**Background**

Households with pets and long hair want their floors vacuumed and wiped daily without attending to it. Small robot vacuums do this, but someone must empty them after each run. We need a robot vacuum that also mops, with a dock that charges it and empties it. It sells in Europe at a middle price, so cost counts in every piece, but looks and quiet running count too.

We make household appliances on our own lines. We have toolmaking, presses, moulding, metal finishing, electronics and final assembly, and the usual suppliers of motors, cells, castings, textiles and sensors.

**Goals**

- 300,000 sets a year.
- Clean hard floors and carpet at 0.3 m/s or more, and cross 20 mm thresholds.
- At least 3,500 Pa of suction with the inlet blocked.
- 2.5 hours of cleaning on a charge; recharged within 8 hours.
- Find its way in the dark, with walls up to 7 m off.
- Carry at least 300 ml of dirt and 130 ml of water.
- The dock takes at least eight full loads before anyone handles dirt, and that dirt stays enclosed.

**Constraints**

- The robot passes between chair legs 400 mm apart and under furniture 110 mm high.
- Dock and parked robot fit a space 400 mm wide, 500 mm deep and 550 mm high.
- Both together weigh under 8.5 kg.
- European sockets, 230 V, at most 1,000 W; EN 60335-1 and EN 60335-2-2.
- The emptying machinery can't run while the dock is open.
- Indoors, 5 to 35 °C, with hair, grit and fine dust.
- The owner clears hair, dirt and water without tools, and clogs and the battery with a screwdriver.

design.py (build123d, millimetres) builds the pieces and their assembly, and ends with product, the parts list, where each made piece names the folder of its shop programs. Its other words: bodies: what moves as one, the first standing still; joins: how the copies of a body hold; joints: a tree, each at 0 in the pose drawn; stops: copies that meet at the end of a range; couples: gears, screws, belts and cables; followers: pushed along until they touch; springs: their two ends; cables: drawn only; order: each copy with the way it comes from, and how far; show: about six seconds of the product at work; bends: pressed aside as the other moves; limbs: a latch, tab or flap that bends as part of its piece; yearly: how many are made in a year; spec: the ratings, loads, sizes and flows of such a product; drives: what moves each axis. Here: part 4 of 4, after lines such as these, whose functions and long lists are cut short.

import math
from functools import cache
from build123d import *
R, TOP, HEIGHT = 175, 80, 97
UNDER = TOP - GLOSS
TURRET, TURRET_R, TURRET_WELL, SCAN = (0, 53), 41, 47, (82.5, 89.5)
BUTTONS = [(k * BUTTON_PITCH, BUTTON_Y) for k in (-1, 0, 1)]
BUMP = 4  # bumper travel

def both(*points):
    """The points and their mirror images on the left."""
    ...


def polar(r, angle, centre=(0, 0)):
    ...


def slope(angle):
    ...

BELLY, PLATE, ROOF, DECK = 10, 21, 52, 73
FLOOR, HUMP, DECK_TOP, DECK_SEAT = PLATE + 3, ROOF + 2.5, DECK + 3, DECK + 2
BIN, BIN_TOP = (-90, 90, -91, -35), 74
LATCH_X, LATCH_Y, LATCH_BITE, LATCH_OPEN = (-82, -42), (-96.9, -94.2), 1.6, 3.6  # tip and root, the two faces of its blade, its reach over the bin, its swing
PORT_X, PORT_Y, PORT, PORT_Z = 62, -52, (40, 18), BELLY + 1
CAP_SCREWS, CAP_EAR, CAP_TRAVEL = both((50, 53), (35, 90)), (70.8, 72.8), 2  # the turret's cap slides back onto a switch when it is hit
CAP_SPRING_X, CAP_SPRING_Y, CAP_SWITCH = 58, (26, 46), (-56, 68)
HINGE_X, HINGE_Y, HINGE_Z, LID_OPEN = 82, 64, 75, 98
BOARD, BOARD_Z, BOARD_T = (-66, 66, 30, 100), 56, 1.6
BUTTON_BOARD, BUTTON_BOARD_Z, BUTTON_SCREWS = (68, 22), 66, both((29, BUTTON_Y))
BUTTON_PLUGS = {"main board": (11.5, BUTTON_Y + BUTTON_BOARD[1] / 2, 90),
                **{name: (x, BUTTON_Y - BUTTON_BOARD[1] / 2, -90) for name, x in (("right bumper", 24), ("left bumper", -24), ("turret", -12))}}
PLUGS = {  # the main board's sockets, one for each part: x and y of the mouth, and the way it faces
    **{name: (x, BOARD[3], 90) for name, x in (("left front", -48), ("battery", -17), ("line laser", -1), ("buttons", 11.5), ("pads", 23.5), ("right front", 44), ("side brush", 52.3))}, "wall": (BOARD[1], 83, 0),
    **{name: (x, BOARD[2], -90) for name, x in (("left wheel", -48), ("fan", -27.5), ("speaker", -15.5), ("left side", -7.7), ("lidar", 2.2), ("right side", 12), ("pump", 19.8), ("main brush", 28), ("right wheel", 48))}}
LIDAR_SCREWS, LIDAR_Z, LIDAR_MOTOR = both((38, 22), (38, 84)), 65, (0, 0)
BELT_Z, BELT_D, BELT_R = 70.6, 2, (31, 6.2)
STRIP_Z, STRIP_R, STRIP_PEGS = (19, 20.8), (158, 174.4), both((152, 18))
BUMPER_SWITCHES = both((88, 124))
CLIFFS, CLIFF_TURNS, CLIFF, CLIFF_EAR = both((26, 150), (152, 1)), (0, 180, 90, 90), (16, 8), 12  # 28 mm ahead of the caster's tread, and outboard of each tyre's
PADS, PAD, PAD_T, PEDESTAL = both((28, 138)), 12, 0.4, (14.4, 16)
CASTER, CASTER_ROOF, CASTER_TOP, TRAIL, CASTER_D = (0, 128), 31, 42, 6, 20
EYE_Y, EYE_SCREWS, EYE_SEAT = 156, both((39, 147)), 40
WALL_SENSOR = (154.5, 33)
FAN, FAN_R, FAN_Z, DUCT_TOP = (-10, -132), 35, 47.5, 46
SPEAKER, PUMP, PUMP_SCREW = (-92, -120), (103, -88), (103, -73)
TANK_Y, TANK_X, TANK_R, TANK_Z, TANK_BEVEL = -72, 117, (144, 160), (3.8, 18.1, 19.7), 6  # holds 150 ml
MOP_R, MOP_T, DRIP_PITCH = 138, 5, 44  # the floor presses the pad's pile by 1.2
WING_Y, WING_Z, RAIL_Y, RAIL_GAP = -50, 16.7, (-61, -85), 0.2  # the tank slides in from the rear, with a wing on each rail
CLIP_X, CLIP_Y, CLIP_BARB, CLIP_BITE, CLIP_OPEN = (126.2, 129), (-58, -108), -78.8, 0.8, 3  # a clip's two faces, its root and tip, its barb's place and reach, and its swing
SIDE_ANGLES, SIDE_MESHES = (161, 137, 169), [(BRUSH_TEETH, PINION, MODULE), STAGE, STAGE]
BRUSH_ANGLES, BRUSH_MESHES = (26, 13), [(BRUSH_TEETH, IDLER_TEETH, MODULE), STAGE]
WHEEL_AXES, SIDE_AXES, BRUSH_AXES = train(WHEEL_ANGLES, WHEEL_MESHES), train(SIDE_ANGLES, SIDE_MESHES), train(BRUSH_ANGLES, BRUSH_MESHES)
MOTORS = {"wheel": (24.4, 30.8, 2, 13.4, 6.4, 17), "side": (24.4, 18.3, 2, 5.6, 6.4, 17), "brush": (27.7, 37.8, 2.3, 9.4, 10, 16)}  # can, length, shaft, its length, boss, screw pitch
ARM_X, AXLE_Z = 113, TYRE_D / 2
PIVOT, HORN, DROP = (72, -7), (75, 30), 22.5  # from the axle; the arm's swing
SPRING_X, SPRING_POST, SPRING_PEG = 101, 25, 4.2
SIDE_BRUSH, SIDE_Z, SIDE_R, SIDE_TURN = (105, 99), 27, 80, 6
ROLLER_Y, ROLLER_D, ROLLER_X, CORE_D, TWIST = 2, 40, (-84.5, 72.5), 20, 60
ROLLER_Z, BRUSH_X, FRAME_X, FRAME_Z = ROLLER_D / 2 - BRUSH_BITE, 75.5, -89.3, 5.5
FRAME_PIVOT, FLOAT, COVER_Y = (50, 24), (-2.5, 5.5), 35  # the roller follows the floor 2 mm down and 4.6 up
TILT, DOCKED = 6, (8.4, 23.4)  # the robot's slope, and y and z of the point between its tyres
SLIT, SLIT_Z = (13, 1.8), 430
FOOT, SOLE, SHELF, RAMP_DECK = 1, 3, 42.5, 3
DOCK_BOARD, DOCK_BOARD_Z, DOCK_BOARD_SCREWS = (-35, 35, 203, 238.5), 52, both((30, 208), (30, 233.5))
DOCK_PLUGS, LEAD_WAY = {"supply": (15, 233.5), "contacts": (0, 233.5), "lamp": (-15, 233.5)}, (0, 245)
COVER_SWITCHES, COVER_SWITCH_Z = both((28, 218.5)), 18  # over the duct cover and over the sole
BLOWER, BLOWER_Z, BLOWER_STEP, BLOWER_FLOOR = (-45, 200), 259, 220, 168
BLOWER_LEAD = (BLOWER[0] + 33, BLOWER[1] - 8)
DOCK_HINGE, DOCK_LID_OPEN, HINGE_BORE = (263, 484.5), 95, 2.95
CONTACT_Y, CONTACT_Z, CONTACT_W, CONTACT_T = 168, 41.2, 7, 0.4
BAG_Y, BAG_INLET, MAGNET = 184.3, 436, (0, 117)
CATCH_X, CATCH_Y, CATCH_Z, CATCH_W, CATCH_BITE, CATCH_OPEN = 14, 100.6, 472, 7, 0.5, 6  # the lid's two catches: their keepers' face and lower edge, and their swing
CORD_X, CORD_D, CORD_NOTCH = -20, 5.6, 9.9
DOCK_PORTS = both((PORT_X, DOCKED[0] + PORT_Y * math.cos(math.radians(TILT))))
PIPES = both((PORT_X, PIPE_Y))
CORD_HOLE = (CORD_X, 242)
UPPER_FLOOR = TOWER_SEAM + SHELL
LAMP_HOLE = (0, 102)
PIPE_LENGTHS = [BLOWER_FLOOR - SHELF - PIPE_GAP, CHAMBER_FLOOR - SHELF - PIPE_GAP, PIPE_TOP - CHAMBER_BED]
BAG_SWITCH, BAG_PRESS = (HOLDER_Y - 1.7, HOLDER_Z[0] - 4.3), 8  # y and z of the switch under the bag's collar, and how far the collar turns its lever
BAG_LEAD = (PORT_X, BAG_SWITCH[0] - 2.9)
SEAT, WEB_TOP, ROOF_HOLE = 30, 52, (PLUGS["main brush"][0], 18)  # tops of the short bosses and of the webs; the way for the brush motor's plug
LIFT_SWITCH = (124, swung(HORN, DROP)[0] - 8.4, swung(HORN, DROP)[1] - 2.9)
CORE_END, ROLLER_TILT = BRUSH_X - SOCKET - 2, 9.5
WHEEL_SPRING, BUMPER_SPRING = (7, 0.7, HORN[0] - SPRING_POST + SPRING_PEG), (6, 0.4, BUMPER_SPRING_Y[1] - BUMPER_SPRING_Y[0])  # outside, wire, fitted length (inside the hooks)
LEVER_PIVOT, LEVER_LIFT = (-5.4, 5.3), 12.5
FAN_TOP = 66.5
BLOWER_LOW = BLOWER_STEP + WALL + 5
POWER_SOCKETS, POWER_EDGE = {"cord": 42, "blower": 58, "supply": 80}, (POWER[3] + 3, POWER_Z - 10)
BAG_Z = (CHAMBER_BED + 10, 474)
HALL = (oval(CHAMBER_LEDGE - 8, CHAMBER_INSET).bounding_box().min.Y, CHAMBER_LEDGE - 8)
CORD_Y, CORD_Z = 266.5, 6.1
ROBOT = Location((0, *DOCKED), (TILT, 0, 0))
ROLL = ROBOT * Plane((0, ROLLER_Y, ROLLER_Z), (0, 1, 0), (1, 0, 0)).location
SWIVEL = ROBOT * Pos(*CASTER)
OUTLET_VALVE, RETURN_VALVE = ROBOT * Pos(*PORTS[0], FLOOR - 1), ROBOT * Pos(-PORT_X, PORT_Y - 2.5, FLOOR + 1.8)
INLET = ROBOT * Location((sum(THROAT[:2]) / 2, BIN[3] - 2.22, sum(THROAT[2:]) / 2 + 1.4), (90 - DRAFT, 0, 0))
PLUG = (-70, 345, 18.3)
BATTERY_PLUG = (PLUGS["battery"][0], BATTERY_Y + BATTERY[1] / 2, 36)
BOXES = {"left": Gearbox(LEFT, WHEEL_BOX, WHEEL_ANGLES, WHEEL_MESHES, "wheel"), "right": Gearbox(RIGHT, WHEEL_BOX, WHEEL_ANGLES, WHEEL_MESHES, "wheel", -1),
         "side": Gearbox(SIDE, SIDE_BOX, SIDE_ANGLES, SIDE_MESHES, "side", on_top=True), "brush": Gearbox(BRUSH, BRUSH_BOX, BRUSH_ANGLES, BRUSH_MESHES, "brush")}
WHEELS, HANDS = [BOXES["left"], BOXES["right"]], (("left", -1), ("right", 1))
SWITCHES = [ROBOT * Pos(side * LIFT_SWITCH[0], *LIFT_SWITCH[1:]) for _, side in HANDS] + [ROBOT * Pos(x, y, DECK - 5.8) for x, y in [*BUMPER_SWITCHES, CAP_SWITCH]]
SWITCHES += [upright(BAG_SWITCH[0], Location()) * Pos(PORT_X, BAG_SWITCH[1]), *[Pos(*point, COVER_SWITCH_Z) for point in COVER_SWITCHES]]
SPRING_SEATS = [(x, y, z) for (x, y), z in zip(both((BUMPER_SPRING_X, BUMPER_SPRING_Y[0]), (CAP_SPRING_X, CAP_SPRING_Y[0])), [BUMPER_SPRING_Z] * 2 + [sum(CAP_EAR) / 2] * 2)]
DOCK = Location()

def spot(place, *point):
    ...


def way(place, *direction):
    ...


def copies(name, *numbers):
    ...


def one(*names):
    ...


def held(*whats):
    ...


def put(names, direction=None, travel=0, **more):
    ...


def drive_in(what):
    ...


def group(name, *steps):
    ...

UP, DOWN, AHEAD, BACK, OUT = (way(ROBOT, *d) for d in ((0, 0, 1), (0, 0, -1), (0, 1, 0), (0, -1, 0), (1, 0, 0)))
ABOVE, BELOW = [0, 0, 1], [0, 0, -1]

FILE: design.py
GREY, DARK, BLACK, GLOSS_BLACK, INSIDE, WHITE = "#858a93 paint", "#45484e plastic", "#1b1c1e plastic", "#101113 gloss paint", "#303236 plastic", "#ecebe4 plastic"
SOFT, FOAM = "black rubber", "#26272a foam"
MADE = {  # material, finish: pieces
    ("ABS", GREY): "Rear wall, Bumper", ("ABS V0", GREY): "Lower shell, Upper shell, Dock lid", ("PC-ABS", "#62666d paint"): "Turret cap", ("PC-ABS", GLOSS_BLACK): "Top panel, Lid",
    ("ABS", "#5c6067 plastic"): "Ramp", ("ABS", DARK): "Sole, Channel cover, Tank, Tank lid, Brush guard, Wheel", ("ABS", "#c9ccd1 plastic"): "Bag chamber, Elbow, Bag holder", ("PP V0", INSIDE): "Blower housing",
    ("PC-ABS", INSIDE): "Chassis, Bottom cover", ("ABS", INSIDE): "Left wheel housing, Right wheel housing, Brush frame, Roller",
    ("ABS", BLACK): "Bumper strip, Fan duct, Exhaust duct, Throat plate",
    ("PC-ABS", BLACK): "Upper body, Left arm, Right arm, Left arm cover, Right arm cover, Side gear case, Side gear cover, Brush gear case, Brush gear cover",
    ("PC", "#0b0b0d plastic"): "Liner, Front window, Side window", ("PC", "clear"): "Bin, Bin lid, Duct cover", ("PC", "white plastic"): "Light guide",
    ("acetal (POM)", WHITE): "Cluster gear, Brush pinion, Wheel gear, Brush gear, Roller cap", ("PA6", WHITE): "Pinion, Final cluster, Brush cluster", ("PA6", BLACK): "Side brush, Caster fork", ("acetal (POM)", BLACK): "Caster roller",
    ("PVC", "grey plastic"): "Suction pipe, Return pipe, Riser pipe", ("rubber NR", SOFT): "Tyre", ("rubber NR", "#d2551e rubber"): "Blade", ("rubber EPDM", SOFT): "Blower ring, Port seal, Bellows, Port flap, Return flap, Inlet flap, Squeegee",
    ("silicone", "#3a3c40 rubber"): "Buttons, Tank plug, Water seal", ("foam", FOAM): "Duct seal, Bag seal, Pipe seal, Lid seal, Blower gasket, Dock filter, Throat, Bin seal, Filter seal, Outlet seal, Fan gasket, Exhaust foam, Battery pad",
    ("stainless steel 430", "stainless steel"): "Valve plate", ("felt", "#c8cdd2 felt"): "Mop pad",
    ("phosphor bronze", "nickel"): "Dock contact", ("brass C260", "nickel"): "Charging pad", ("spring steel", "steel"): "Wheel spring, Bumper spring", ("cold-heading steel C10C", "zinc steel"): "Caster stem",
    ("FR4", "green"): "Main board, Button board, Dock board",
}
pieces = {name: {"folder": name.lower().replace(" ", "_"), "material": material, "finish": finish} for (material, finish), names in MADE.items() for name in names.split(", ")}
for name in ("Dock contact", "Charging pad", "Port seal", "Blade"):
    pieces[name]["flexible"] = True


def buy(what, *parts, **more):
    for name, material, finish, grams in parts:
        pieces[name] = {"bought": what, "material": material, "finish": finish, "grams": grams}
    pieces[parts[0][0]].update(more)


for name, kind, what, grams in (("Wheel motor", "wheel", "brushed DC motor 370, 14.4 V, 6000 rpm, 4.5 mN m, with knurled shaft and magnetic encoder", 54), ("Side motor", "side", "brushed DC motor 320, 14.4 V, 7000 rpm, 1.6 mN m, with knurled shaft", 28),
                                ("Brush motor", "brush", "brushed DC motor 385, 14.4 V, 8400 rpm, 10 mN m, with knurled shaft", 75)):
    tapped = [{"male": False, "d": 2.5, "pitch": 0.45, "from": [x, 0, 0], "to": [x, 0, -4]} for x, _ in both((MOTORS[kind][5] / 2, 0))]
    buy(what, (name, "steel", "zinc steel", grams), (f"{name} shaft", "steel", "steel", round(MOTORS[kind][1] / 30, 1)), threads=tapped)
buy("lever snap switch 13 mm, 30 V 1 A", ("Switch", "pbt", "black plastic", 0.5), ("Switch lever", "stainless steel 301", "stainless steel", 0.1))
buy("lidar module 5 V 2 W, 8 m, with belt motor, thin ball bearing and inductive link", ("Lidar base", "PC", BLACK, 70), ("Lidar head", "PC", BLACK, 85), ("Lidar motor", "steel", "zinc steel", 22), ("Lidar pulley", "acetal (POM)", WHITE, 1), ("Lidar belt", "rubber", SOFT, 1))
buy("brushless fan motor 14.4 V 36 W, 4000 Pa, with impeller, volute and driver board", ("Fan", "PBT-GF30", WHITE, 150), ("Impeller", "PBT-GF30", BLACK, 25))
buy("through-flow fan motor 230 V 950 W, class II, with impeller and thermal cut-out", ("Blower", "steel", "zinc steel", 720), ("Blower rotor", "steel", "steel", 280))
buy("lithium-ion battery pack 14.4 V 5200 mAh, 4S2P, with protection board, thermistor and plug", ("Battery", "lithium-ion cells", "#2f6fc0 plastic", 400), ("Battery plug", "PA66", WHITE, 1))
buy("encased power supply 230 V to 20 V 20 W, class II, with fuse and 10 A relay", ("Power module", "PC V0", BLACK, 110))
buy("obstacle sensor module 5 V, two line lasers, infrared camera and docking receivers", ("Line laser module", "PC", BLACK, 22))
buy("infrared wall distance sensor 3.3 V", ("Wall sensor", "PC", BLACK, 6))
buy("infrared cliff sensor 3.3 V", ("Cliff sensor", "PC", BLACK, 2))
buy("voice speaker 28 mm, 8 ohm 0.5 W", ("Speaker", "steel", BLACK, 6))
buy("peristaltic dosing pump 5 V 1 W", ("Pump", "PP", WHITE, 24))
buy("pleated E11 filter 100 x 45 x 10", ("Filter", "paper", "white", 14))
buy("dust bag 4 l, nonwoven, with card collar and rubber lip", ("Bag", "fabric", "white fabric", 35))
buy("nylon bristle strip", ("Bristles", "nylon bristles", BLACK, 3), flexible=True)
buy("nylon bristle tuft", ("Tuft", "nylon bristles", BLACK, 0.3), flexible=True)
buy("LED module 5 V 0.1 W, white", ("Lamp", "FR4", WHITE, 1))
buy("Hall switch 5 V 0.02 W, 1.5 mT, on a small board", ("Lid switch", "FR4", "#1f6b3a plastic", 0.5))
buy("moulded strain relief bush", ("Cord grip", "PVC", SOFT, 2))
buy("mains plug CEE 7/17, 250 V 10 A, moulded on a 2 x 0.75 cord", ("Plug", "PVC", BLACK, 40))
buy("rubber grommet 4 x 6", ("Grommet", "rubber", SOFT, 0.2))
buy("steel pin 3 x 20, knurled at both ends", ("Caster axle", "steel", "zinc steel", 1.1))
buy("steel pin 3 x 58, knurled at one end", ("Hinge pin", "steel", "zinc steel", 3.2))
buy("self-adhesive rubber foot 12 x 1", ("Foot", "rubber", SOFT, 0.2))
buy("oiled sintered bush 8 x 12 x 6", ("Wheel bush", "sintered bronze", "bronze", 2.6))
buy("oiled sintered bush 10 x 13 x 6", ("Brush bush", "sintered bronze", "bronze", 2.2))
buy("washer-head tapping screw 2.2 x 4.5", ("Cap screw", "steel", "zinc steel", 0.3), threads=[{"male": True, "d": 2.2, "pitch": -0.8, "from": [0, 0, 0], "to": [0, 0, -4.4]}])
pieces.update({name: {"bought": what} for name, what in {
    "Screw": "TAPPING 2.9x9.5", "Small screw": "TAPPING 2.2x6.5", "Brush screw": "TAPPING 2.2x16", "Motor screw": "ISO7045 M2.5x5",
    "Sole screw": "WOOD 3x12", "Strip screw": "WOOD 2.2x8",  # countersunk thread-forming screws for plastics
    "Gear pin": "ISO2338 2x14", "Brush gear pin": "ISO2338 2x10", "Pivot pin": "ISO2338 4x45", "Clip": "DIN6799 4", "Magnet": "MAGNET 6x3", "Lid magnet": "MAGNET 8x3",
    "Bearing outer ring": "BEARING 688", "Bearing inner ring": "BEARING 688"}.items()})

bodies = {
    "dock": one("Ramp"),
    "robot": one("Chassis", "Upper body", "Rear wall", "Top panel", "Buttons", "Bottom cover", "Left wheel housing", "Right wheel housing", "Side gear case", "Side gear cover", "Side motor", "Brush bush",
                 "Fan duct", "Outlet seal", "Fan gasket", "Fan", "Exhaust duct", "Exhaust foam", "Pump", "Water seal-1", "Water seal-2", "Magnet", "Throat plate", "Throat", "Bellows",
                 "Battery", "Battery plug", "Battery pad", "Main board", "Button board", "Lidar base", "Lidar motor", "Lidar belt",
                 "Line laser module", "Wall sensor", "Speaker") + copies("Charging pad", 1, 2) + copies("Pivot pin", 1, 2) + copies("Wheel spring", 1, 2) + copies("Bumper spring", 1, 2, 3, 4) + copies("Gear pin", 5, 6)
    + copies("Switch", 1, 2, 3, 4, 5) + copies("Cliff sensor", 1, 2, 3, 4) + held("left module", "right module", "fan duct", "floor", "fan", "eye", "lidar", "rim", "panel", "top", "cover", "side drive", "main board", "button board", "side gearbox", "side motor", "cliffs", "throat", "turret"),
    "bumper": one("Bumper", "Front window", "Side window", "Bumper strip") + held("strip"), "turret": one("Turret cap"), "tank": one("Tank", "Tank lid", "Tank plug", "Mop pad"),
    "lid": one("Lid"), "dock lid": one("Dock lid", "Lid magnet"), "bin": one("Bin", "Bin lid", "Bin seal", "Filter", "Filter seal", "Inlet flap", "Port flap", "Return flap", "Valve plate"),
    "brush frame": one("Brush frame", "Brush guard", "Squeegee", "Brush gear case", "Brush gear cover", "Brush motor", "Brush gear pin", "Brush bush-2", "Roller cap", "Bearing inner ring") + held("brush gearbox", "brush drive", "brush motor"),
    "main brush": one("Roller", "Brush gear-2", "Bearing outer ring") + copies("Blade", 1, 2, 3) + copies("Bristles", 1, 2, 3),
    "side brush": one("Side brush", "Brush gear-1") + copies("Tuft", 1, 2, 3) + held("side brush"),
    "caster": one("Caster fork", "Caster stem", "Clip", "Caster axle"), "caster roller": one("Caster roller"),
    "lidar": one("Lidar head"), "lidar motor": one("Lidar pulley"), "fan": one("Impeller"), "blower": one("Blower rotor"),
}
joints, couples, stops, followers, springs, drives = [], [], [], [], [], []
joins = [[*one(a, b), how] for how, pairs in {
    "glue": "Ramp+Foot-1, Ramp+Foot-2, Sole+Foot-3, Sole+Foot-4, Sole+Foot-5, Sole+Foot-6, Blower+Blower gasket, Fan duct+Fan gasket, Ramp+Port seal-1, Ramp+Port seal-2, Upper shell+Light guide, Light guide+Lamp, Bag chamber+Lid switch, Dock lid+Lid magnet, Bag chamber+Lid seal, Bag chamber+Suction pipe, Bag chamber+Riser pipe, Riser pipe+Elbow, Elbow+Bag holder, Bag holder+Bag seal, Duct cover+Duct seal, Ramp+Return pipe, "
            "Ramp+Pipe seal-1, Return pipe+Pipe seal-2, Throat plate+Throat, Throat plate+Bellows, Brush guard+Squeegee, Fan duct+Outlet seal, Exhaust duct+Exhaust foam, Chassis+Speaker, Chassis+Magnet, Chassis+Battery pad, "
            "Bin+Port flap, Bin+Return flap, Return flap+Valve plate, Bin+Inlet flap, Bin lid+Bin seal, Filter+Filter seal, "
            "Tank+Mop pad, "  # the pad hangs on hook-and-loop tape and comes off for washing
            "Side brush+Tuft-1, Side brush+Tuft-2, Side brush+Tuft-3, "  # the tufts are moulded in
            "Roller+Blade-1, Roller+Blade-2, Roller+Blade-3, Roller+Bristles-1, Roller+Bristles-2, Roller+Bristles-3",
    "weld": "Bumper+Front window, Bumper+Side window, Tank+Tank lid, Ramp+Channel cover",  # ultrasonic
    "snap": "Brush guard+Brush frame",
    "rests": "Dock filter+Bag chamber, Bag+Bag holder",
    "press": "Hinge pin+Bag chamber, Charging pad-1+Chassis, Charging pad-2+Chassis, Tank plug+Tank lid, Bin seal+Bin, Grommet+Blower housing, Water seal-1+Pump, Water seal-2+Pump, Caster stem+Caster fork, Caster axle+Caster fork, Bearing outer ring+Roller, Bearing inner ring+Roller cap, "
             "Brush bush-1+Side gear case, Brush bush-2+Brush gear case, Switch-3+Upper body, Switch-4+Upper body, Switch-5+Upper body, Switch-6+Bag holder, Switch-7+Ramp, Switch-8+Ramp",  # the grommet is sprung into its seat
}.items() for a, b in (pair.split("+") for pair in pairs.split(", "))]


def hinge(name, on, place, axis=(0, 0, 1), **more):
    joints.append({"name": name, "type": "hinge", "on": on, "moves": name, "at": spot(place), "axis": way(place, *axis), **more})


def gearing(name, on, box, output, clusters, pinion, motor_name, shaft, rated, peak, rpm):
    """The output's hinge, and each gear that follows it back to the motor."""
    hinge(name, on, box.frame)
    last, gears = (name, output), [(f"{name} gear {k + 1}", [gear], place) for k, (gear, place) in enumerate(zip(clusters, box.clusters))]
    for (joint, parts, place), (driven, driver, _) in zip([*gears, (f"{name} motor", [pinion, shaft], box.mesh)], box.meshes):
        bodies[joint] = parts
        hinge(joint, on, place)
        couples.append({"follows": joint, "drive": last[0], "ratio": -driven / driver, "between": [parts[0], last[1]]})
        last = joint, parts[0]
    joins.append([pinion, shaft, "press"])
    drives.append({"joint": name, "by": [motor_name, shaft], "rated": rated, "peak": peak, "speed": 6 * rpm})


TAIL, RUN = spot(ROBOT, 0, -MOP_R, 0), 340
joints.append({"name": "robot", "type": "turn-slide", "on": "dock", "moves": "robot", "at": TAIL, "axis": [0, -math.sqrt(1 - (TAIL[2] / RUN) ** 2), -TAIL[2] / RUN], "about": [-1, 0, 0],
               "range": {"slide": [0, RUN], "turn": [0, TILT]}, "after": {"robot.slide": RUN}, "lifts_off": True, "comes_out": True, "holds_by": "load"})
wheel_modules = []
for n, (hand, side) in enumerate(HANDS, 1):
    box, arm, cover, housing = BOXES[hand], *one(f"{hand.title()} arm", f"{hand.title()} arm cover", f"{hand.title()} wheel housing")
    gears, gear_pins = [f"Final cluster-{n}", f"Cluster gear-{n}"], copies("Gear pin", 2 * n - 1, 2 * n)
    bodies[f"{hand} arm"] = [arm, cover, f"Wheel motor-{n}", f"Wheel bush-{n}", *gear_pins, *held(f"{hand} gearbox", f"{hand} motor")]
    bodies[f"{hand} wheel"] = [f"Wheel-{n}", f"Tyre-{n}", f"Wheel gear-{n}", *held(f"{hand} wheel")]
    hinge(f"{hand} arm", "robot", ROBOT * Pos(side * ARM_X, PIVOT[0], PIVOT[1] + AXLE_Z), (1, 0, 0), range=[0, DROP], after={"robot.slide": RUN}, lifted=True)
    gearing(f"{hand} wheel", f"{hand} arm", box, f"Wheel gear-{n}", gears, f"Pinion-{n}", f"Wheel motor-{n}", f"Wheel motor shaft-{n}", 0.2, 0.7, 90)
    stops += [{"joint": f"{hand} arm", "at": angle, "between": [arm, housing]} for angle in (0, DROP)]
    springs.append({"copy": f"Wheel spring-{n}", "from": ["robot", spot(ROBOT, side * SPRING_X, SPRING_POST - SPRING_PEG / 2, AXLE_Z + HORN[1])], "to": [f"{hand} arm", spot(ROBOT, side * SPRING_X, HORN[0] + SPRING_PEG / 2, AXLE_Z + HORN[1])]})
    joins += [[a, b, "press"] for a, b in ((f"Wheel bush-{n}", arm), (f"Pivot pin-{n}", housing), (f"Switch-{n}", housing), (f"Tyre-{n}", f"Wheel-{n}"))]
    inward, outward = way(box.frame, 0, 0, 1), way(box.frame, 0, 0, -1)
    wheel_modules += [
        group(f"{hand} tyre", put(f"Wheel-{n}"), put(f"Tyre-{n}", outward, 25)),
        group(f"{hand} drive", put(arm), put(f"Wheel bush-{n}", outward, 12), put(f"Wheel motor-{n}, Wheel motor shaft-{n}", outward, 25), drive_in(f"{hand} motor"), put(", ".join(gear_pins), inward, 18),
              put(f"Pinion-{n}", inward, 12), put(f"Wheel gear-{n}", inward, 32), put(gears[0], inward, 18), put(gears[1], inward, 18), put(cover, inward, 12), drive_in(f"{hand} gearbox"),
              put(f"@{hand} tyre", outward, 25), drive_in(f"{hand} wheel")),
        group(f"{hand} module", put(housing), put(f"Switch-{n}, Switch lever-{n}", DOWN, 50), put(f"Wheel spring-{n}", DOWN, 50), put(f"@{hand} drive", DOWN, 60), put(f"Pivot pin-{n}", inward, 50))]
gearing("side brush", "robot", BOXES["side"], "Brush gear-1", copies("Cluster gear", 3, 4), "Pinion-3", "Side motor-1", "Side motor shaft-1", 0.05, 0.2, 140)
hinge("brush frame", "robot", ROBOT * Pos(0, *FRAME_PIVOT), (-1, 0, 0), range=list(FLOAT), after={"robot.slide": RUN}, lifted=True, holds_by="load")
gearing("main brush", "brush frame", BOXES["brush"], "Brush gear-2", ["Brush cluster-1"], "Brush pinion-1", "Brush motor-1", "Brush motor shaft-1", 0.05, 0.2, 1400)
hinge("caster", "robot", SWIVEL * Pos(0, 0, CASTER_ROOF))
hinge("caster roller", "caster", SWIVEL * Pos(0, -TRAIL, CASTER_D / 2), (1, 0, 0))
hinge("lidar", "robot", ROBOT * Pos(*TURRET, BELT_Z))
hinge("lidar motor", "robot", ROBOT * Pos(*LIDAR_MOTOR, BELT_Z))
couples.append({"follows": "lidar motor", "drive": "lidar", "between": one("Lidar pulley", "Lidar head"), "belt": "Lidar belt-1"})
hinge("fan", "robot", ROBOT * Pos(*FAN, FAN_TOP - 3))
hinge("blower", "dock", Pos(*BLOWER, BLOWER_LOW))
drives += [{"joint": "lidar", "by": one("Lidar motor", "Lidar pulley"), "rated": 0.003, "peak": 0.01, "speed": 1800}, {"joint": "fan", "by": one("Fan", "Impeller"), "rated": 0.015, "peak": 0.03, "speed": 108000},
           {"joint": "blower", "by": one("Blower", "Blower rotor"), "rated": 0.2, "peak": 0.5, "speed": 180000}]
hinge("lid", "robot", ROBOT * Pos(0, HINGE_Y, HINGE_Z), (-1, 0, 0), range=[0, LID_OPEN], holds_by="hand")
hinge("dock lid", "dock", Pos(0, *DOCK_HINGE), (-1, 0, 0), range=[0, DOCK_LID_OPEN], holds_by="hand", after={"lid catch": CATCH_OPEN})
joints += [{"name": "bumper", "type": "slide", "on": "robot", "moves": "bumper", "at": spot(ROBOT, 0, STRIP_PEGS[0][1], STRIP_Z[1]), "axis": BACK, "range": [0, BUMP]},
           {"name": "turret", "type": "slide", "on": "robot", "moves": "turret", "at": spot(ROBOT, 0, CAP_SCREWS[0][1], CAP_EAR[0]), "axis": BACK, "range": [0, CAP_TRAVEL]},
           {"name": "tank", "type": "slide", "on": "robot", "moves": "tank", "at": spot(ROBOT, 0, TANK_Y, WING_Z), "axis": BACK, "range": [0, 120], "comes_out": True,
            "holds_by": "hand", "after": {"robot.slide": RUN, "robot.turn": TILT, "left clip": CLIP_OPEN, "right clip": CLIP_OPEN}},
           {"name": "bin", "type": "slide", "on": "robot", "moves": "bin", "at": spot(ROBOT, 0, PORT_Y, FLOOR), "axis": UP, "range": [0, 70], "comes_out": True,
            "holds_by": "hand", "after": {"lid": 90, "bin latch": LATCH_OPEN}}]
stops += [{"joint": joint, "at": value, "between": one(*pair)} for joint, value, *pair in (
    ("bumper", 0, "Bumper strip", "Chassis"), ("bumper", BUMP, "Bumper strip", "Chassis"), ("brush frame", FLOAT[0], "Brush frame", "Bottom cover"), ("brush frame", FLOAT[1], "Brush frame", "Chassis"),
    ("turret", 0, "Turret cap", "Upper body"), ("turret", CAP_TRAVEL, "Turret cap", "Upper body"), ("tank", 0, "Tank lid", "Chassis"),
    ("lid", 0, "Lid", "Upper body"), ("lid", LID_OPEN, "Lid", "Top panel"), ("dock lid", 0, "Dock lid", "Lid seal"), ("dock lid", DOCK_LID_OPEN, "Dock lid", "Bag chamber"), ("bin", 0, "Bin", "Chassis"))]
springs += [{"copy": f"Bumper spring-{n}", "from": ["robot", spot(ROBOT, x, y, z)], "to": [body, spot(ROBOT, x, y + BUMPER_SPRING[2], z)]}
            for n, ((x, y, z), body) in enumerate(zip(SPRING_SEATS, ("bumper", "bumper", "turret", "turret")), 1)]
for n, (name, by) in enumerate((("left lift switch", "Left arm-1"), ("right lift switch", "Right arm-1"), ("right bumper switch", "Bumper-1"), ("left bumper switch", "Bumper-1"), ("turret switch", "Turret cap-1")), 1):
    bodies[name] = [f"Switch lever-{n}"]
    hinge(name, "robot", SWITCHES[n - 1] * Pos(*LEVER_PIVOT, 2.9), (0, 0, -1), range=[0, 10.5])
    followers.append({"joint": name, "between": [f"Switch lever-{n}", by], "toward": -1})

LEFTWARD = way(ROBOT, -1, 0, 0)
order = [
    *wheel_modules,  # screwed from below, but they go in and out from above, with the top off
    group("side motor", put("Side gear cover"), put("Side motor, Side motor shaft", UP, 15), drive_in("side motor"), put("Pinion-3", DOWN, 10)),
    group("side drive", put("Side gear case"), put("Brush bush-1", DOWN, 12), put("Gear pin-5, Gear pin-6", UP, 18), put("Brush gear-1", UP, 25), put("Cluster gear-3", UP, 18), put("Cluster gear-4", UP, 18),
          put("@side motor", UP, 12), drive_in("side gearbox")),
    group("side brush", put("Side brush"), put("Tuft-1, Tuft-2, Tuft-3", UP, 8)),
    group("brush drive", put("Brush gear case"), put("Brush bush-2", LEFTWARD, 12), put("Brush motor, Brush motor shaft", LEFTWARD, 15), drive_in("brush motor"), put("Brush gear pin", OUT, 15), put("Brush pinion", OUT, 10),
          put("Brush gear-2", OUT, 22), put("Brush cluster", OUT, 14), put("Brush gear cover", OUT, 10), drive_in("brush gearbox")),
    group("roller", put("Roller"), *[put(f"{name}-{k + 1}", way(ROLL, *polar(1, 120 * k + turn), 0), 25) for name, turn in (("Blade", 0), ("Bristles", 60)) for k in range(3)],
          put("Bearing outer ring, Bearing inner ring", LEFTWARD, 10), put("Roller cap", LEFTWARD, 10)),
    group("guard", put("Brush guard"), put("Squeegee", AHEAD, 5)),
    group("brush module", put("Brush frame"), put("@brush drive", OUT, 50), drive_in("brush drive"), put("Bellows", BACK, 10), put("Throat plate", BACK, 12), put("Throat", BACK, 10)),
    group("caster", put("Caster fork"), put("Caster stem", DOWN, 45), put("Caster roller", DOWN, 25), put("Caster axle", OUT, 32)),
    group("filter", put("Filter"), put("Filter seal", BACK, 8)),
    group("bin lid", put("Bin lid"), put("Bin seal", DOWN, 12)),
    group("bin", put("Bin"), put("Port flap", DOWN, 5), put("Return flap", UP, 55), put("Valve plate", UP, 55), put("Inlet flap", UP, 55), put("@filter", UP, 55), put("@bin lid", UP, 15)),
    group("fan duct", put("Fan duct"), put("Outlet seal", AHEAD, 8)),
    group("pump", put("Pump"), put("Water seal-1, Water seal-2", DOWN, 8)),
    group("tank", put("Tank"), put("Tank lid", UP, 18), put("Tank plug", UP, 8), put("Mop pad", DOWN, 8)),
    group("bumper", put("Bumper"), put("Front window", BACK, 10), put("Side window", LEFTWARD, 10)),
    group("exhaust", put("Exhaust duct"), put("Exhaust foam", way(ROBOT, 0.5, -0.866, 0), 10)),
    group("turret", put("Turret cap"), put("Bumper spring-3, Bumper spring-4", BACK, 15)),
    group("top", put("Upper body"), put("Switch-3, Switch lever-3", DOWN, 10), put("Switch-4, Switch lever-4", DOWN, 10), put("Switch-5, Switch lever-5", DOWN, 10),
          put("Rear wall", DOWN, 15), drive_in("rim"), put("@turret", DOWN, 32), drive_in("turret"),
          put("Button board", DOWN, 15), drive_in("button board"), put("Buttons", UP, 12), put("Lid", UP, 45), put("Top panel", UP, 32), drive_in("panel")),
    group("robot", put("Chassis"), put("Magnet", UP, 55), put("Battery pad", DOWN, 45), put("@caster", DOWN, 45), put("Clip", LEFTWARD, 10), put("Cliff sensor-1, Cliff sensor-2, Cliff sensor-3, Cliff sensor-4", UP, 55), drive_in("cliffs"),
          put("Charging pad-1, Charging pad-2", DOWN, 10), put("@brush module", DOWN, 55), drive_in("throat"),
          put("@left module", UP, 80), drive_in("left module"), put("@right module", UP, 80), drive_in("right module"), put("@side drive", UP, 60), drive_in("side drive"),
          put("Wall sensor", UP, 55), put("Line laser module", UP, 40), drive_in("eye"), put("Speaker", UP, 20),
          put("@fan duct", UP, 55), drive_in("fan duct"), put("Fan gasket", UP, 30), put("Fan, Impeller", UP, 30), drive_in("fan"), put("@exhaust", UP, 55), put("@pump", UP, 60), drive_in("floor"),
          put("Main board", UP, 25), drive_in("main board"), put("Lidar base, Lidar head, Lidar motor, Lidar pulley, Lidar belt", UP, 25), drive_in("lidar"), put("Bumper spring-1, Bumper spring-2", UP, 15),
          # All leads are plugged by now but the top's one, which has the slack to be plugged with the top held up. Roller, guard and tank go in as their owner puts them in.
          put("@bin", UP, 60), put("@top", UP, 80), drive_in("top"), put("@bumper", AHEAD, 60), put("Bumper strip", DOWN, 25), drive_in("strip"),
          put("Battery, Battery plug", DOWN, 55), put("Bottom cover", DOWN, 25), drive_in("cover"), put("@side brush", DOWN, 30), drive_in("side brush"),
          put("@roller", turn={"at": spot(ROLL, 0, 0, CORE_END + 5.4), "axis": BACK, "angle": ROLLER_TILT}, path=[way(ROBOT, polar(-12, ROLLER_TILT)[0], 0, polar(-12, ROLLER_TILT)[1]), way(ROBOT, 0, 0, -45)]),
          put("@guard", DOWN, 20), put("@tank", BACK, 135)),
    group("dock lid", put("Dock lid"), put("Lid magnet", BELOW, 8)),
    group("bag holder", put("Bag holder"), put("Switch-6, Switch lever-6", [0, -1, 0], 10)),
    group("chamber", put("Bag chamber"), put("Lid switch", [0, -1, 0], 20), put("Suction pipe", BELOW, 20), put("Riser pipe", ABOVE, 220), put("Elbow", ABOVE, 95), put("@bag holder", [0, -1, 0], 10), put("Bag seal", [0, -1, 0], 10),
          put("Dock filter", ABOVE, 220), put("Bag", ABOVE, 215), put("Lid seal", ABOVE, 15), put("@dock lid", ABOVE, 15), put("Hinge pin", [1, 0, 0], 120)),
    group("blower", put("Blower housing"), put("Grommet", BELOW, 8), put("Blower ring", ABOVE, 50), put("Blower, Blower rotor", ABOVE, 100), put("Blower gasket", ABOVE, 15)),
    group("head", put("Upper shell"), put("Light guide", [0, 1, 0], 10), put("Lamp", [0, 1, 0], 10), put("@blower", BELOW, 125), drive_in("blower"), put("Power module", BELOW, 110), drive_in("power"), put("@chamber", ABOVE, 450), drive_in("chamber")),
    group("skirt", put("Lower shell"), put("Liner", path=[[0, 0, -14], [0, -120, 0]]), drive_in("ceiling")),
    group("tower", put("@skirt"), put("@head", ABOVE, 230)),
    group("duct cover", put("Duct cover"), put("Duct seal", ABOVE, 8)),
    put("Ramp"), put("Channel cover", BELOW, 10), put("Switch-7, Switch lever-7", BELOW, 25), put("Switch-8, Switch lever-8", BELOW, 25), put("Pipe seal-1", ABOVE, 15), put("Port seal-1, Port seal-2", UP, 10), put("Dock contact-1, Dock contact-2", ABOVE, 10), drive_in("contacts"), put("Dock board", ABOVE, 15), drive_in("dock board"), put("Cord grip", BELOW, 12), put("Plug", ABOVE, 20),
    # The tower's leads hang out of its open foot, and are plugged while it is held 150 mm up; its skirt then leads it onto the plinth before the pipes meet their funnels.
    put("Return pipe", ABOVE, 20), put("Pipe seal-2", ABOVE, 10), put("@tower", ABOVE, 170), drive_in("liner"), drive_in("tower"), put("Sole", BELOW, 25), drive_in("sole"), put("@duct cover", BELOW, 25), drive_in("duct cover"),
    put("Foot-1, Foot-2, Foot-3, Foot-4, Foot-5, Foot-6", BELOW, 5), put("@robot", path=[[0, 0, 16], [0, -330, 0]]),
]


def lead(d, corners, frame=ROBOT, body="robot", start=None):
    """A cable along straight runs with rounded corners. start: the body that carries it up to its first bend."""
    points, bend, through = [Vector(corner) for corner in corners], 3.3 * d, []
    runs = [(b - a).normalized() for a, b in zip(points, points[1:])]
    places = [(points[0], runs[0])]
    for corner, before, after in zip(points[1:], runs, runs[1:]):
        reach = max(bend * slope(before.get_angle(after) / 2), d)
        places += [(corner - before * reach, before), (corner + after * reach, after)]
    for n, (point, heading) in enumerate([*places, (points[-1], runs[-1])]):
        place = spot(frame, *point)
        if not through or math.dist(place, through[-1][1]) > 0.5:
            through.append([start if start and n < 3 else body, place, way(frame, *heading)])
    return {"d": d, "finish": SOFT, "through": through}


def twin(corners, *place, other=None):
    """A red and a black core side by side. other: where the black one starts, if its terminal lies apart."""
    red, black = ([tuple(v + shift for v in corner) for corner in corners] for shift in (0.35, -0.35))
    return [{**lead(1, red, *place), "finish": "red rubber"}, lead(1, other + black[len(other):] if other else black, *place)]


def plug(name, out, shift=0):
    """The last straight of a lead into its socket on the main board."""
    x, y, facing = PLUGS[name]
    mouth = polar(shift, facing + 90, (x, y))
    return [(*polar(out, facing, mouth), PLUG_Z), (*mouth, PLUG_Z)]


def dock_plug(name, shift=0):
    x, y = DOCK_PLUGS[name]
    return [(x + shift, y, DOCK_BOARD_Z + z) for z in (26, 7)]


def dock_lead(d, corners):
    return lead(d, corners, DOCK, "dock")


# Harness
# Rails of the dock: mains 230 V 5 A, cord to the power module's fuse; its relay feeds the blower, for 15 s at a time and three times in ten minutes at most.
#   20 V 1 A from the module to the dock board, which switches it to the two contacts.
#   5 V 0.1 A from the board's step-down converter for the beacons, the lamp and the lid's Hall switch, which is fed through the switches of the bag and of the two covers underneath: without a bag, or with the lid or a cover open, the relay stays off.
# Rails of the robot: battery 14.4 V, 7.7 A peak, on three 3 A contacts a pole, through a 10 A fuse and the main switch, a MOSFET. The middle key or the dock turns it on, and the controller
#   holds it on; it lets go on a long press, after 12 idle hours or at 12.8 V. Pads 20 V 1 A to the board's MAX1873 charger (0.9 A, 16.8 V). 5 V 1.5 A from a step-down converter; 3.3 V 0.5 A from a regulator.
# Wheel motors (limited to 0.85 A, which is 0.7 N m at the wheel): one DRV8870 each, wheel leads, which also carry the encoders (3.3 V, two timer inputs) and the lift switches.
# Main brush (2.2 A peak, on 3 A contacts) and side brush (0.7 A): one DRV8870 each. Fan (3 A at most, on two 2 A contacts a pole): its own driver on the battery rail, with PWM and tacho.
# Lidar: 5 V, serial line and a MOSFET for its motor. Pump: a MOSFET on 5 V. Line laser module: 5 V and serial line. Cliff and wall sensors: 3.3 V, analogue inputs. Speaker: PAM8302.
# Bumper and turret switches plug into the button board, and share its lead: inputs to ground, like the keys.
# There are no brakes and no stop button: any key, a lifted wheel or a cliff makes the controller short the motors.
PLUG_Z, TOP_PLUG_Z, (LEAD_Y, LEAD_Z) = BOARD_Z + BOARD_T + 2.4, BUTTON_BOARD_Z + BOARD_T + 2, (41, 58.5)


def top_plug(name, out):
    x, y, facing = BUTTON_PLUGS[name]
    return [(*polar(out, facing, (x, y)), TOP_PLUG_Z), (x, y, TOP_PLUG_Z)]


def tags(kind, angle, output, axis):
    """The two solder tags of a motor."""
    return [polar(MOTORS[kind][0] / 3, angle + turn, [a + b for a, b in zip(output, axis)]) for turn in (90, -90)]


SIDE_TAGS = [(*tag, 63) for tag in tags("side", SIDE_ANGLES[-1], SIDE_BRUSH, SIDE_AXES[-1])]
BRUSH_TAGS = [(BRUSH_X - MOTORS["brush"][1] - 2, *tag) for tag in tags("brush", BRUSH_ANGLES[-1], (ROLLER_Y, ROLLER_Z), BRUSH_AXES[-1])]


def past_bin(side, z):
    """The gap between the bin's well and a wheel housing."""
    return [(side * 99, -34.5, z), (side * 85, -19, z)]


cables = [
    lead(3.6, [(BATTERY_PLUG[0], BATTERY_PLUG[1] + 7, BATTERY_PLUG[2]), (BATTERY_PLUG[0], PLUGS["battery"][1] + 32, BATTERY_PLUG[2]), *plug("battery", 32)]),
    lead(2, [(PLUGS["line laser"][0], EYE_Y - 13, 55), (PLUGS["line laser"][0], 125, 55), *plug("line laser", 12)]),
    lead(2, [*top_plug("main board", 6.7)[::-1], (11.5, 140.7, 48), (-26, 139, 48), (-26, 119, 48), (11.5, 121, 48), *plug("buttons", 12)]),
    *twin([(CAP_SWITCH[0] - 5, CAP_SWITCH[1] - 4.3, 69.6), (CAP_SWITCH[0] - 13, CAP_SWITCH[1] - 4.3, 69.6), (CAP_SWITCH[0] - 13, 99, 68), *top_plug("turret", 13)]),
    lead(1.5, [(PADS[0][0], PADS[0][1] - 4.8, 14), (PADS[0][0], PADS[0][1] - 4.8, 42), *plug("pads", 18, -1)]),
    lead(1.5, [(PADS[1][0], PADS[1][1] - 4.8, 14), (PADS[1][0], PADS[1][1] - 4.8, 41), (-21, 114, 41), (22.5, 116, 41), *plug("pads", 12, 1)]),
    *twin([SIDE_TAGS[0], (51, 108, 63), *plug("side brush", 3)], other=[SIDE_TAGS[1], (50, 112, 63)]),
    *twin([BRUSH_TAGS[0], (ROOF_HOLE[0], *BRUSH_TAGS[0][1:]), (*ROOF_HOLE, 49), *plug("main brush", 12)], ROBOT, "robot", "brush frame", other=[BRUSH_TAGS[1], (ROOF_HOLE[0] - 1.5, *BRUSH_TAGS[1][1:])]),
    *[lead(1.2, [(PLUGS["lidar"][0] + x, 19, LIDAR_Z), *plug("lidar", 11, x)]) for x in (-2.5, -1.25, 0, 1.25, 2.5)],
    lead(2.4, [(FAN[0] + 11, FAN[1] + 8, 69.4), (-35, -112, 69.4), (-101, -101, 60), (-100, -60, 60), *past_bin(-1, 60), *plug("fan", 25)]),
    *twin([(SPEAKER[0], SPEAKER[1] + 10, FLOOR + 4.3), (SPEAKER[0], SPEAKER[1] + 10, 63), (-99, -92, 63), *past_bin(-1, 63), *plug("speaker", 14)]),
    *twin([(*PUMP, FLOOR + 37), (*PUMP, 66), (100, -60, 63), *past_bin(1, 63), *plug("pump", 21)]),
    lead(1.5, [(152.5, WALL_SENSOR[1] + 28, 58), (152.5, 67, 58), (138, 87, 58), (90, 88, PLUG_Z), *plug("wall", 10)]),
]
for hand, side in HANDS:
    handed = lambda *points: [(side * x, y, z) for x, y, z in points]
    cables += [
        lead(3, handed((145.6, 49.2, 47.5), (145.6, LEAD_Y, LEAD_Z), (86, LEAD_Y, LEAD_Z), (72, 10, LEAD_Z)) + plug(f"{hand} wheel", 20), start=f"{hand} arm"),
        *twin(handed((LIFT_SWITCH[0], LIFT_SWITCH[1] - 4.5, 63.3), (LIFT_SWITCH[0], 42.5, 63.3), (106, 42.7, 60.3), (83, 42.7, 60.3), (70.5, 14, 60.3)) + plug(f"{hand} wheel", 16, side * 5)),
        *twin(handed((BUMPER_SWITCHES[0][0], BUMPER_SWITCHES[0][1] - 4.5, 70), (BUMPER_SWITCHES[0][0], 101.5, 70)) + top_plug(f"{hand} bumper", 10.5)),
        lead(1.5, handed((*CLIFFS[0], SEAT), (*CLIFFS[0], SEAT + 6), (34, 134, SEAT + 6), (37, 127, PLUG_Z)) + plug(f"{hand} front", 8)),
        lead(1.5, handed((*CLIFFS[2], SEAT), (*CLIFFS[2], 57), (143, -45, 57), (104, -45, 57)) + past_bin(side, 57) + plug(f"{hand} side", 17 if side < 0 else 24)),
        dock_lead(1.5, handed(*[(PADS[0][0], CONTACT_Y + y, z) for y, z in ((4, CONTACT_Z + 1.2), (9.2, CONTACT_Z + 1.2), (9.2, 28))], (1, 225, 28), (1, LEAD_WAY[1], 28), (1, LEAD_WAY[1], DOCK_BOARD_Z + 26)) + dock_plug("contacts", side)),
    ]


def service_loop(x, y):
    """A hanging fold that gives a lead 160 mm, so that it is plugged with the tower lifted."""
    return [(x, y, 74), (x, y + 11, 74), (x, y + 11, 154), (x, y + 22, 154)]


CORD_COIL = [(-20, 200, 92), (18, 200, 99), (18, 238, 106), (-22, 238, 113), (-22, 203, 120), (18, 203, 130)]  # the same slack in the mains cord
cables += [
    dock_lead(CORD_D, [PLUG, (PLUG[0], 328, PLUG[2]), (CORD_X, 300, CORD_Z), (*CORD_HOLE, CORD_Z), (*CORD_HOLE, 85), *CORD_COIL, (24, 203, POWER_EDGE[1]), (POWER_SOCKETS["cord"], 184, POWER_EDGE[1]), (POWER_SOCKETS["cord"], *POWER_EDGE)]),
    dock_lead(4, [(BLOWER_LEAD[0] - 1.5, BLOWER_LEAD[1] + 0.5, 205), (BLOWER_LEAD[0] + 0.6, BLOWER_LEAD[1] - 0.2, 151), (17, 195, 151), (28, 190, 215), (57, 189, 222), (POWER_SOCKETS["blower"], 190, POWER_EDGE[1]), (POWER_SOCKETS["blower"], *POWER_EDGE)]),
    dock_lead(1.6, [(POWER_SOCKETS["supply"], *POWER_EDGE), (POWER_SOCKETS["supply"], 186, POWER_EDGE[1]), (80, 186, 205), (34, 190, 180), (30, 210, 150), *service_loop(30, 210), *dock_plug("supply")]),
    *twin([(-1.2, LAMP_HOLE[1] - 4, SLIT_Z - 3.5), *[(-1.2, LAMP_HOLE[1], z) for z in (380, 235)], (7, 165, 190), (7, 208, 150), *service_loop(-6, 208), *dock_plug("lamp", -2)], DOCK, "dock"),
    *twin([(1.2, HALL[0] - 1.5, HALL[1] - 4.5), *[(1.2, LAMP_HOLE[1], z) for z in (380, 235)], (10, 165, 190), (10, 208, 150), *service_loop(-2, 208), *dock_plug("lamp", 2)], DOCK, "dock"),
]


def from_bag_switch(terminal, side):
    """Down through the chamber's floor, and under it to the front."""
    (x, y), under = BAG_LEAD, UPPER_FLOOR + 0.7
    return [(x + terminal, y, BAG_SWITCH[1] - 4.5), (x + side * 0.6, y, BAG_Z[0]), (x + side * 0.6, y, under), (side * 3.6, LAMP_HOLE[1], under)]


cables += [{**dock_lead(1, corners), "finish": "red rubber"} for corners in (
    [*from_bag_switch(-5.08, -1), (-3.6, LAMP_HOLE[1], 235), (4, 165, 190), (4, 208, 150), *service_loop(-10, 208), *dock_plug("lamp", -3)],
    [*from_bag_switch(0, 1), (3.6, LAMP_HOLE[1], 380), (3.6, HALL[0] - 1.5, HALL[1] - 4.5)])]


def from_cover_switch(n, terminal):
    """The first straight of a lead from the switch of one of the lower covers."""
    x, y = COVER_SWITCHES[n]
    return [(x + terminal, y - out, COVER_SWITCH_Z + 2.9) for out in (4.5, 8.5)]


# A loop from the board through both covers' switches; it shares the contacts' plug
near, far = from_cover_switch(0, 0), from_cover_switch(1, -5.08)
cables += [{**dock_lead(1, corners), "finish": "red rubber"} for corners in (
    *[[*first, (x, *first[-1][1:]), (x, LEAD_WAY[1], first[-1][2]), (x, LEAD_WAY[1], DOCK_BOARD_Z + 26), *dock_plug("contacts", x)]
      for first, x in ((from_cover_switch(0, -5.08), 2.6), (from_cover_switch(1, 0), -2.6))],
    [*near, (*near[-1][:2], 12), (*far[-1][:2], 12), *far[::-1]])]

ROUTE = [(0, 0, 0), (60, 0.9, 0), (230, 3.3, 6), (275, 5.8, 1), (RUN, TILT, 0)]


def drive(stage, turns, seconds):
    gone, sunk_by, dropped = ROUTE[stage]
    rolled, swept = math.degrees(gone / AXLE_Z), max(0, min(3, turns - 4))
    return {"move": {"robot.slide": gone, "robot.turn": sunk_by, "left arm": dropped, "right arm": dropped, "left wheel": rolled, "right wheel": -rolled,
                     "lidar": 360 * turns, "side brush": 360 * swept, "main brush": 1440 * swept, "fan": 1440 * turns, "inlet flap": 50 * (stage > 0)}, "seconds": seconds, "steady": True}


show = [drive(*step) for step in ((1, 1, 0.4), (2, 2.5, 0.8), (3, 3, 0.25), (4, 4, 0.35), (4, 7, 1.2), (3, 8, 0.35), (2, 8.5, 0.25), (1, 10, 0.8), (0, 11, 0.4))]
show += [{"move": {"blower": 3600, "outlet valve": 55, "return valve": 55}, "seconds": 0.6, "steady": True}, {"move": {"lid catch": CATCH_OPEN}, "seconds": 0.1}, {"move": {"dock lid": 80}, "seconds": 0.9}]

limbs = [{"name": name, "of": flap, "box": [[-40, -20, -1], [40, root, 2]], "at": spot(place, 0, root, 0.5), "axis": way(place, opens, 0, 0), "range": [0, 60]}
         for name, flap, place, root, opens in (("inlet flap", "Inlet flap-1", INLET, 6, -1), ("outlet valve", "Port flap-1", OUTLET_VALVE, 6, 1), ("return valve", "Return flap-1", RETURN_VALVE, 8.5, -1))]
limbs[-1]["with"] = one("Valve plate")
limbs.append({"name": "bin latch", "of": "Upper body-1", "box": [[LATCH_X[0] - 1, LATCH_Y[0] - 0.8, DECK - 8], [LATCH_X[1], BIN[2] + 2, UNDER]], "at": spot(ROBOT, LATCH_X[1], sum(LATCH_Y) / 2, DECK), "axis": UP, "range": [0, LATCH_OPEN]})
limbs.append({"name": "lid catch", "of": "Dock lid-1", "box": [[-CATCH_X - CATCH_W, CATCH_Y - 1, CATCH_Z - 5], [CATCH_X + CATCH_W, CATCH_Y + 2.5, CATCH_Z + 9.9]], "at": [0, CATCH_Y + 1, CATCH_Z + 9.9], "axis": [1, 0, 0], "range": [0, CATCH_OPEN]})
limbs += [{"name": f"{hand} clip", "of": "Tank lid-1", "box": [[side * CLIP_X[1] - 5, CLIP_Y[1] - 1, BELLY], [side * CLIP_X[1] + 5, CLIP_Y[0], PLATE]],
           "at": spot(ROBOT, side * sum(CLIP_X) / 2, CLIP_Y[0], WING_Z), "axis": way(ROBOT, 0, 0, -side), "range": [0, CLIP_OPEN]} for hand, side in HANDS]
limbs += [{"name": f"key {n}", "of": "Buttons-1", "box": [[x - 6, y - 8, DECK - 1], [x + 6, y + 8.3, TOP + 1]], "at": spot(ROBOT, x, y - 8, UNDER), "axis": LEFTWARD, "range": [0, 4]} for n, (x, y) in enumerate(BUTTONS, 1)]
flows = [{"of": "air", "in": [*DOCK_PORTS[0], SOLE + 8], "out": [PORT_X, BAG_Y + 8, BAG_INLET], "bore": 12},  # dirt, from the ramp's port to the bag
         {"of": "air", "in": [*PIPES[1], SHELF + PIPE_LENGTHS[0] / 2], "out": [*DOCK_PORTS[1], SOLE + 8], "bore": 12}]  # the blower's air, back to the robot
STRIPS, TUFTS, SEALS = copies("Blade", 1, 2, 3) + copies("Bristles", 1, 2, 3) + one("Squeegee"), copies("Tuft", 1, 2, 3), copies("Port seal", 1, 2)
UNDERSIDE = one("Chassis", "Bottom cover", "Side brush", "Brush guard", "Brush frame", "Brush gear case", "Brush gear cover", "Brush gear-2", "Roller", "Roller cap")
bends = [[f"Dock contact-{n}", f"Charging pad-{n}"] for n in (1, 2)] + [[f"Water seal-{n}", "Tank lid-1"] for n in (1, 2)] + [one("Bellows", "Brush frame")]
bends += [[brush, "Ramp-1"] for brush in STRIPS + TUFTS] + [[seal, other] for other in STRIPS + TUFTS + UNDERSIDE for seal in SEALS]
bends += [[tuft, other] for tuft in TUFTS for other in one("Brush frame", "Brush gear case")]

product = {
    "name": "Robot vacuum with emptying dock",
    "yearly": 300000,
    "pieces": pieces, "bodies": bodies, "joins": joins, "joints": joints, "stops": stops, "couples": couples, "followers": followers, "springs": springs, "drives": drives, "cables": cables, "limbs": limbs, "order": order, "show": show,
    "bends": bends,
    "spec": {"grams": 7400, "volts": 230, "watts": 1000, "run_hours": 2.5, "flows": flows},
}
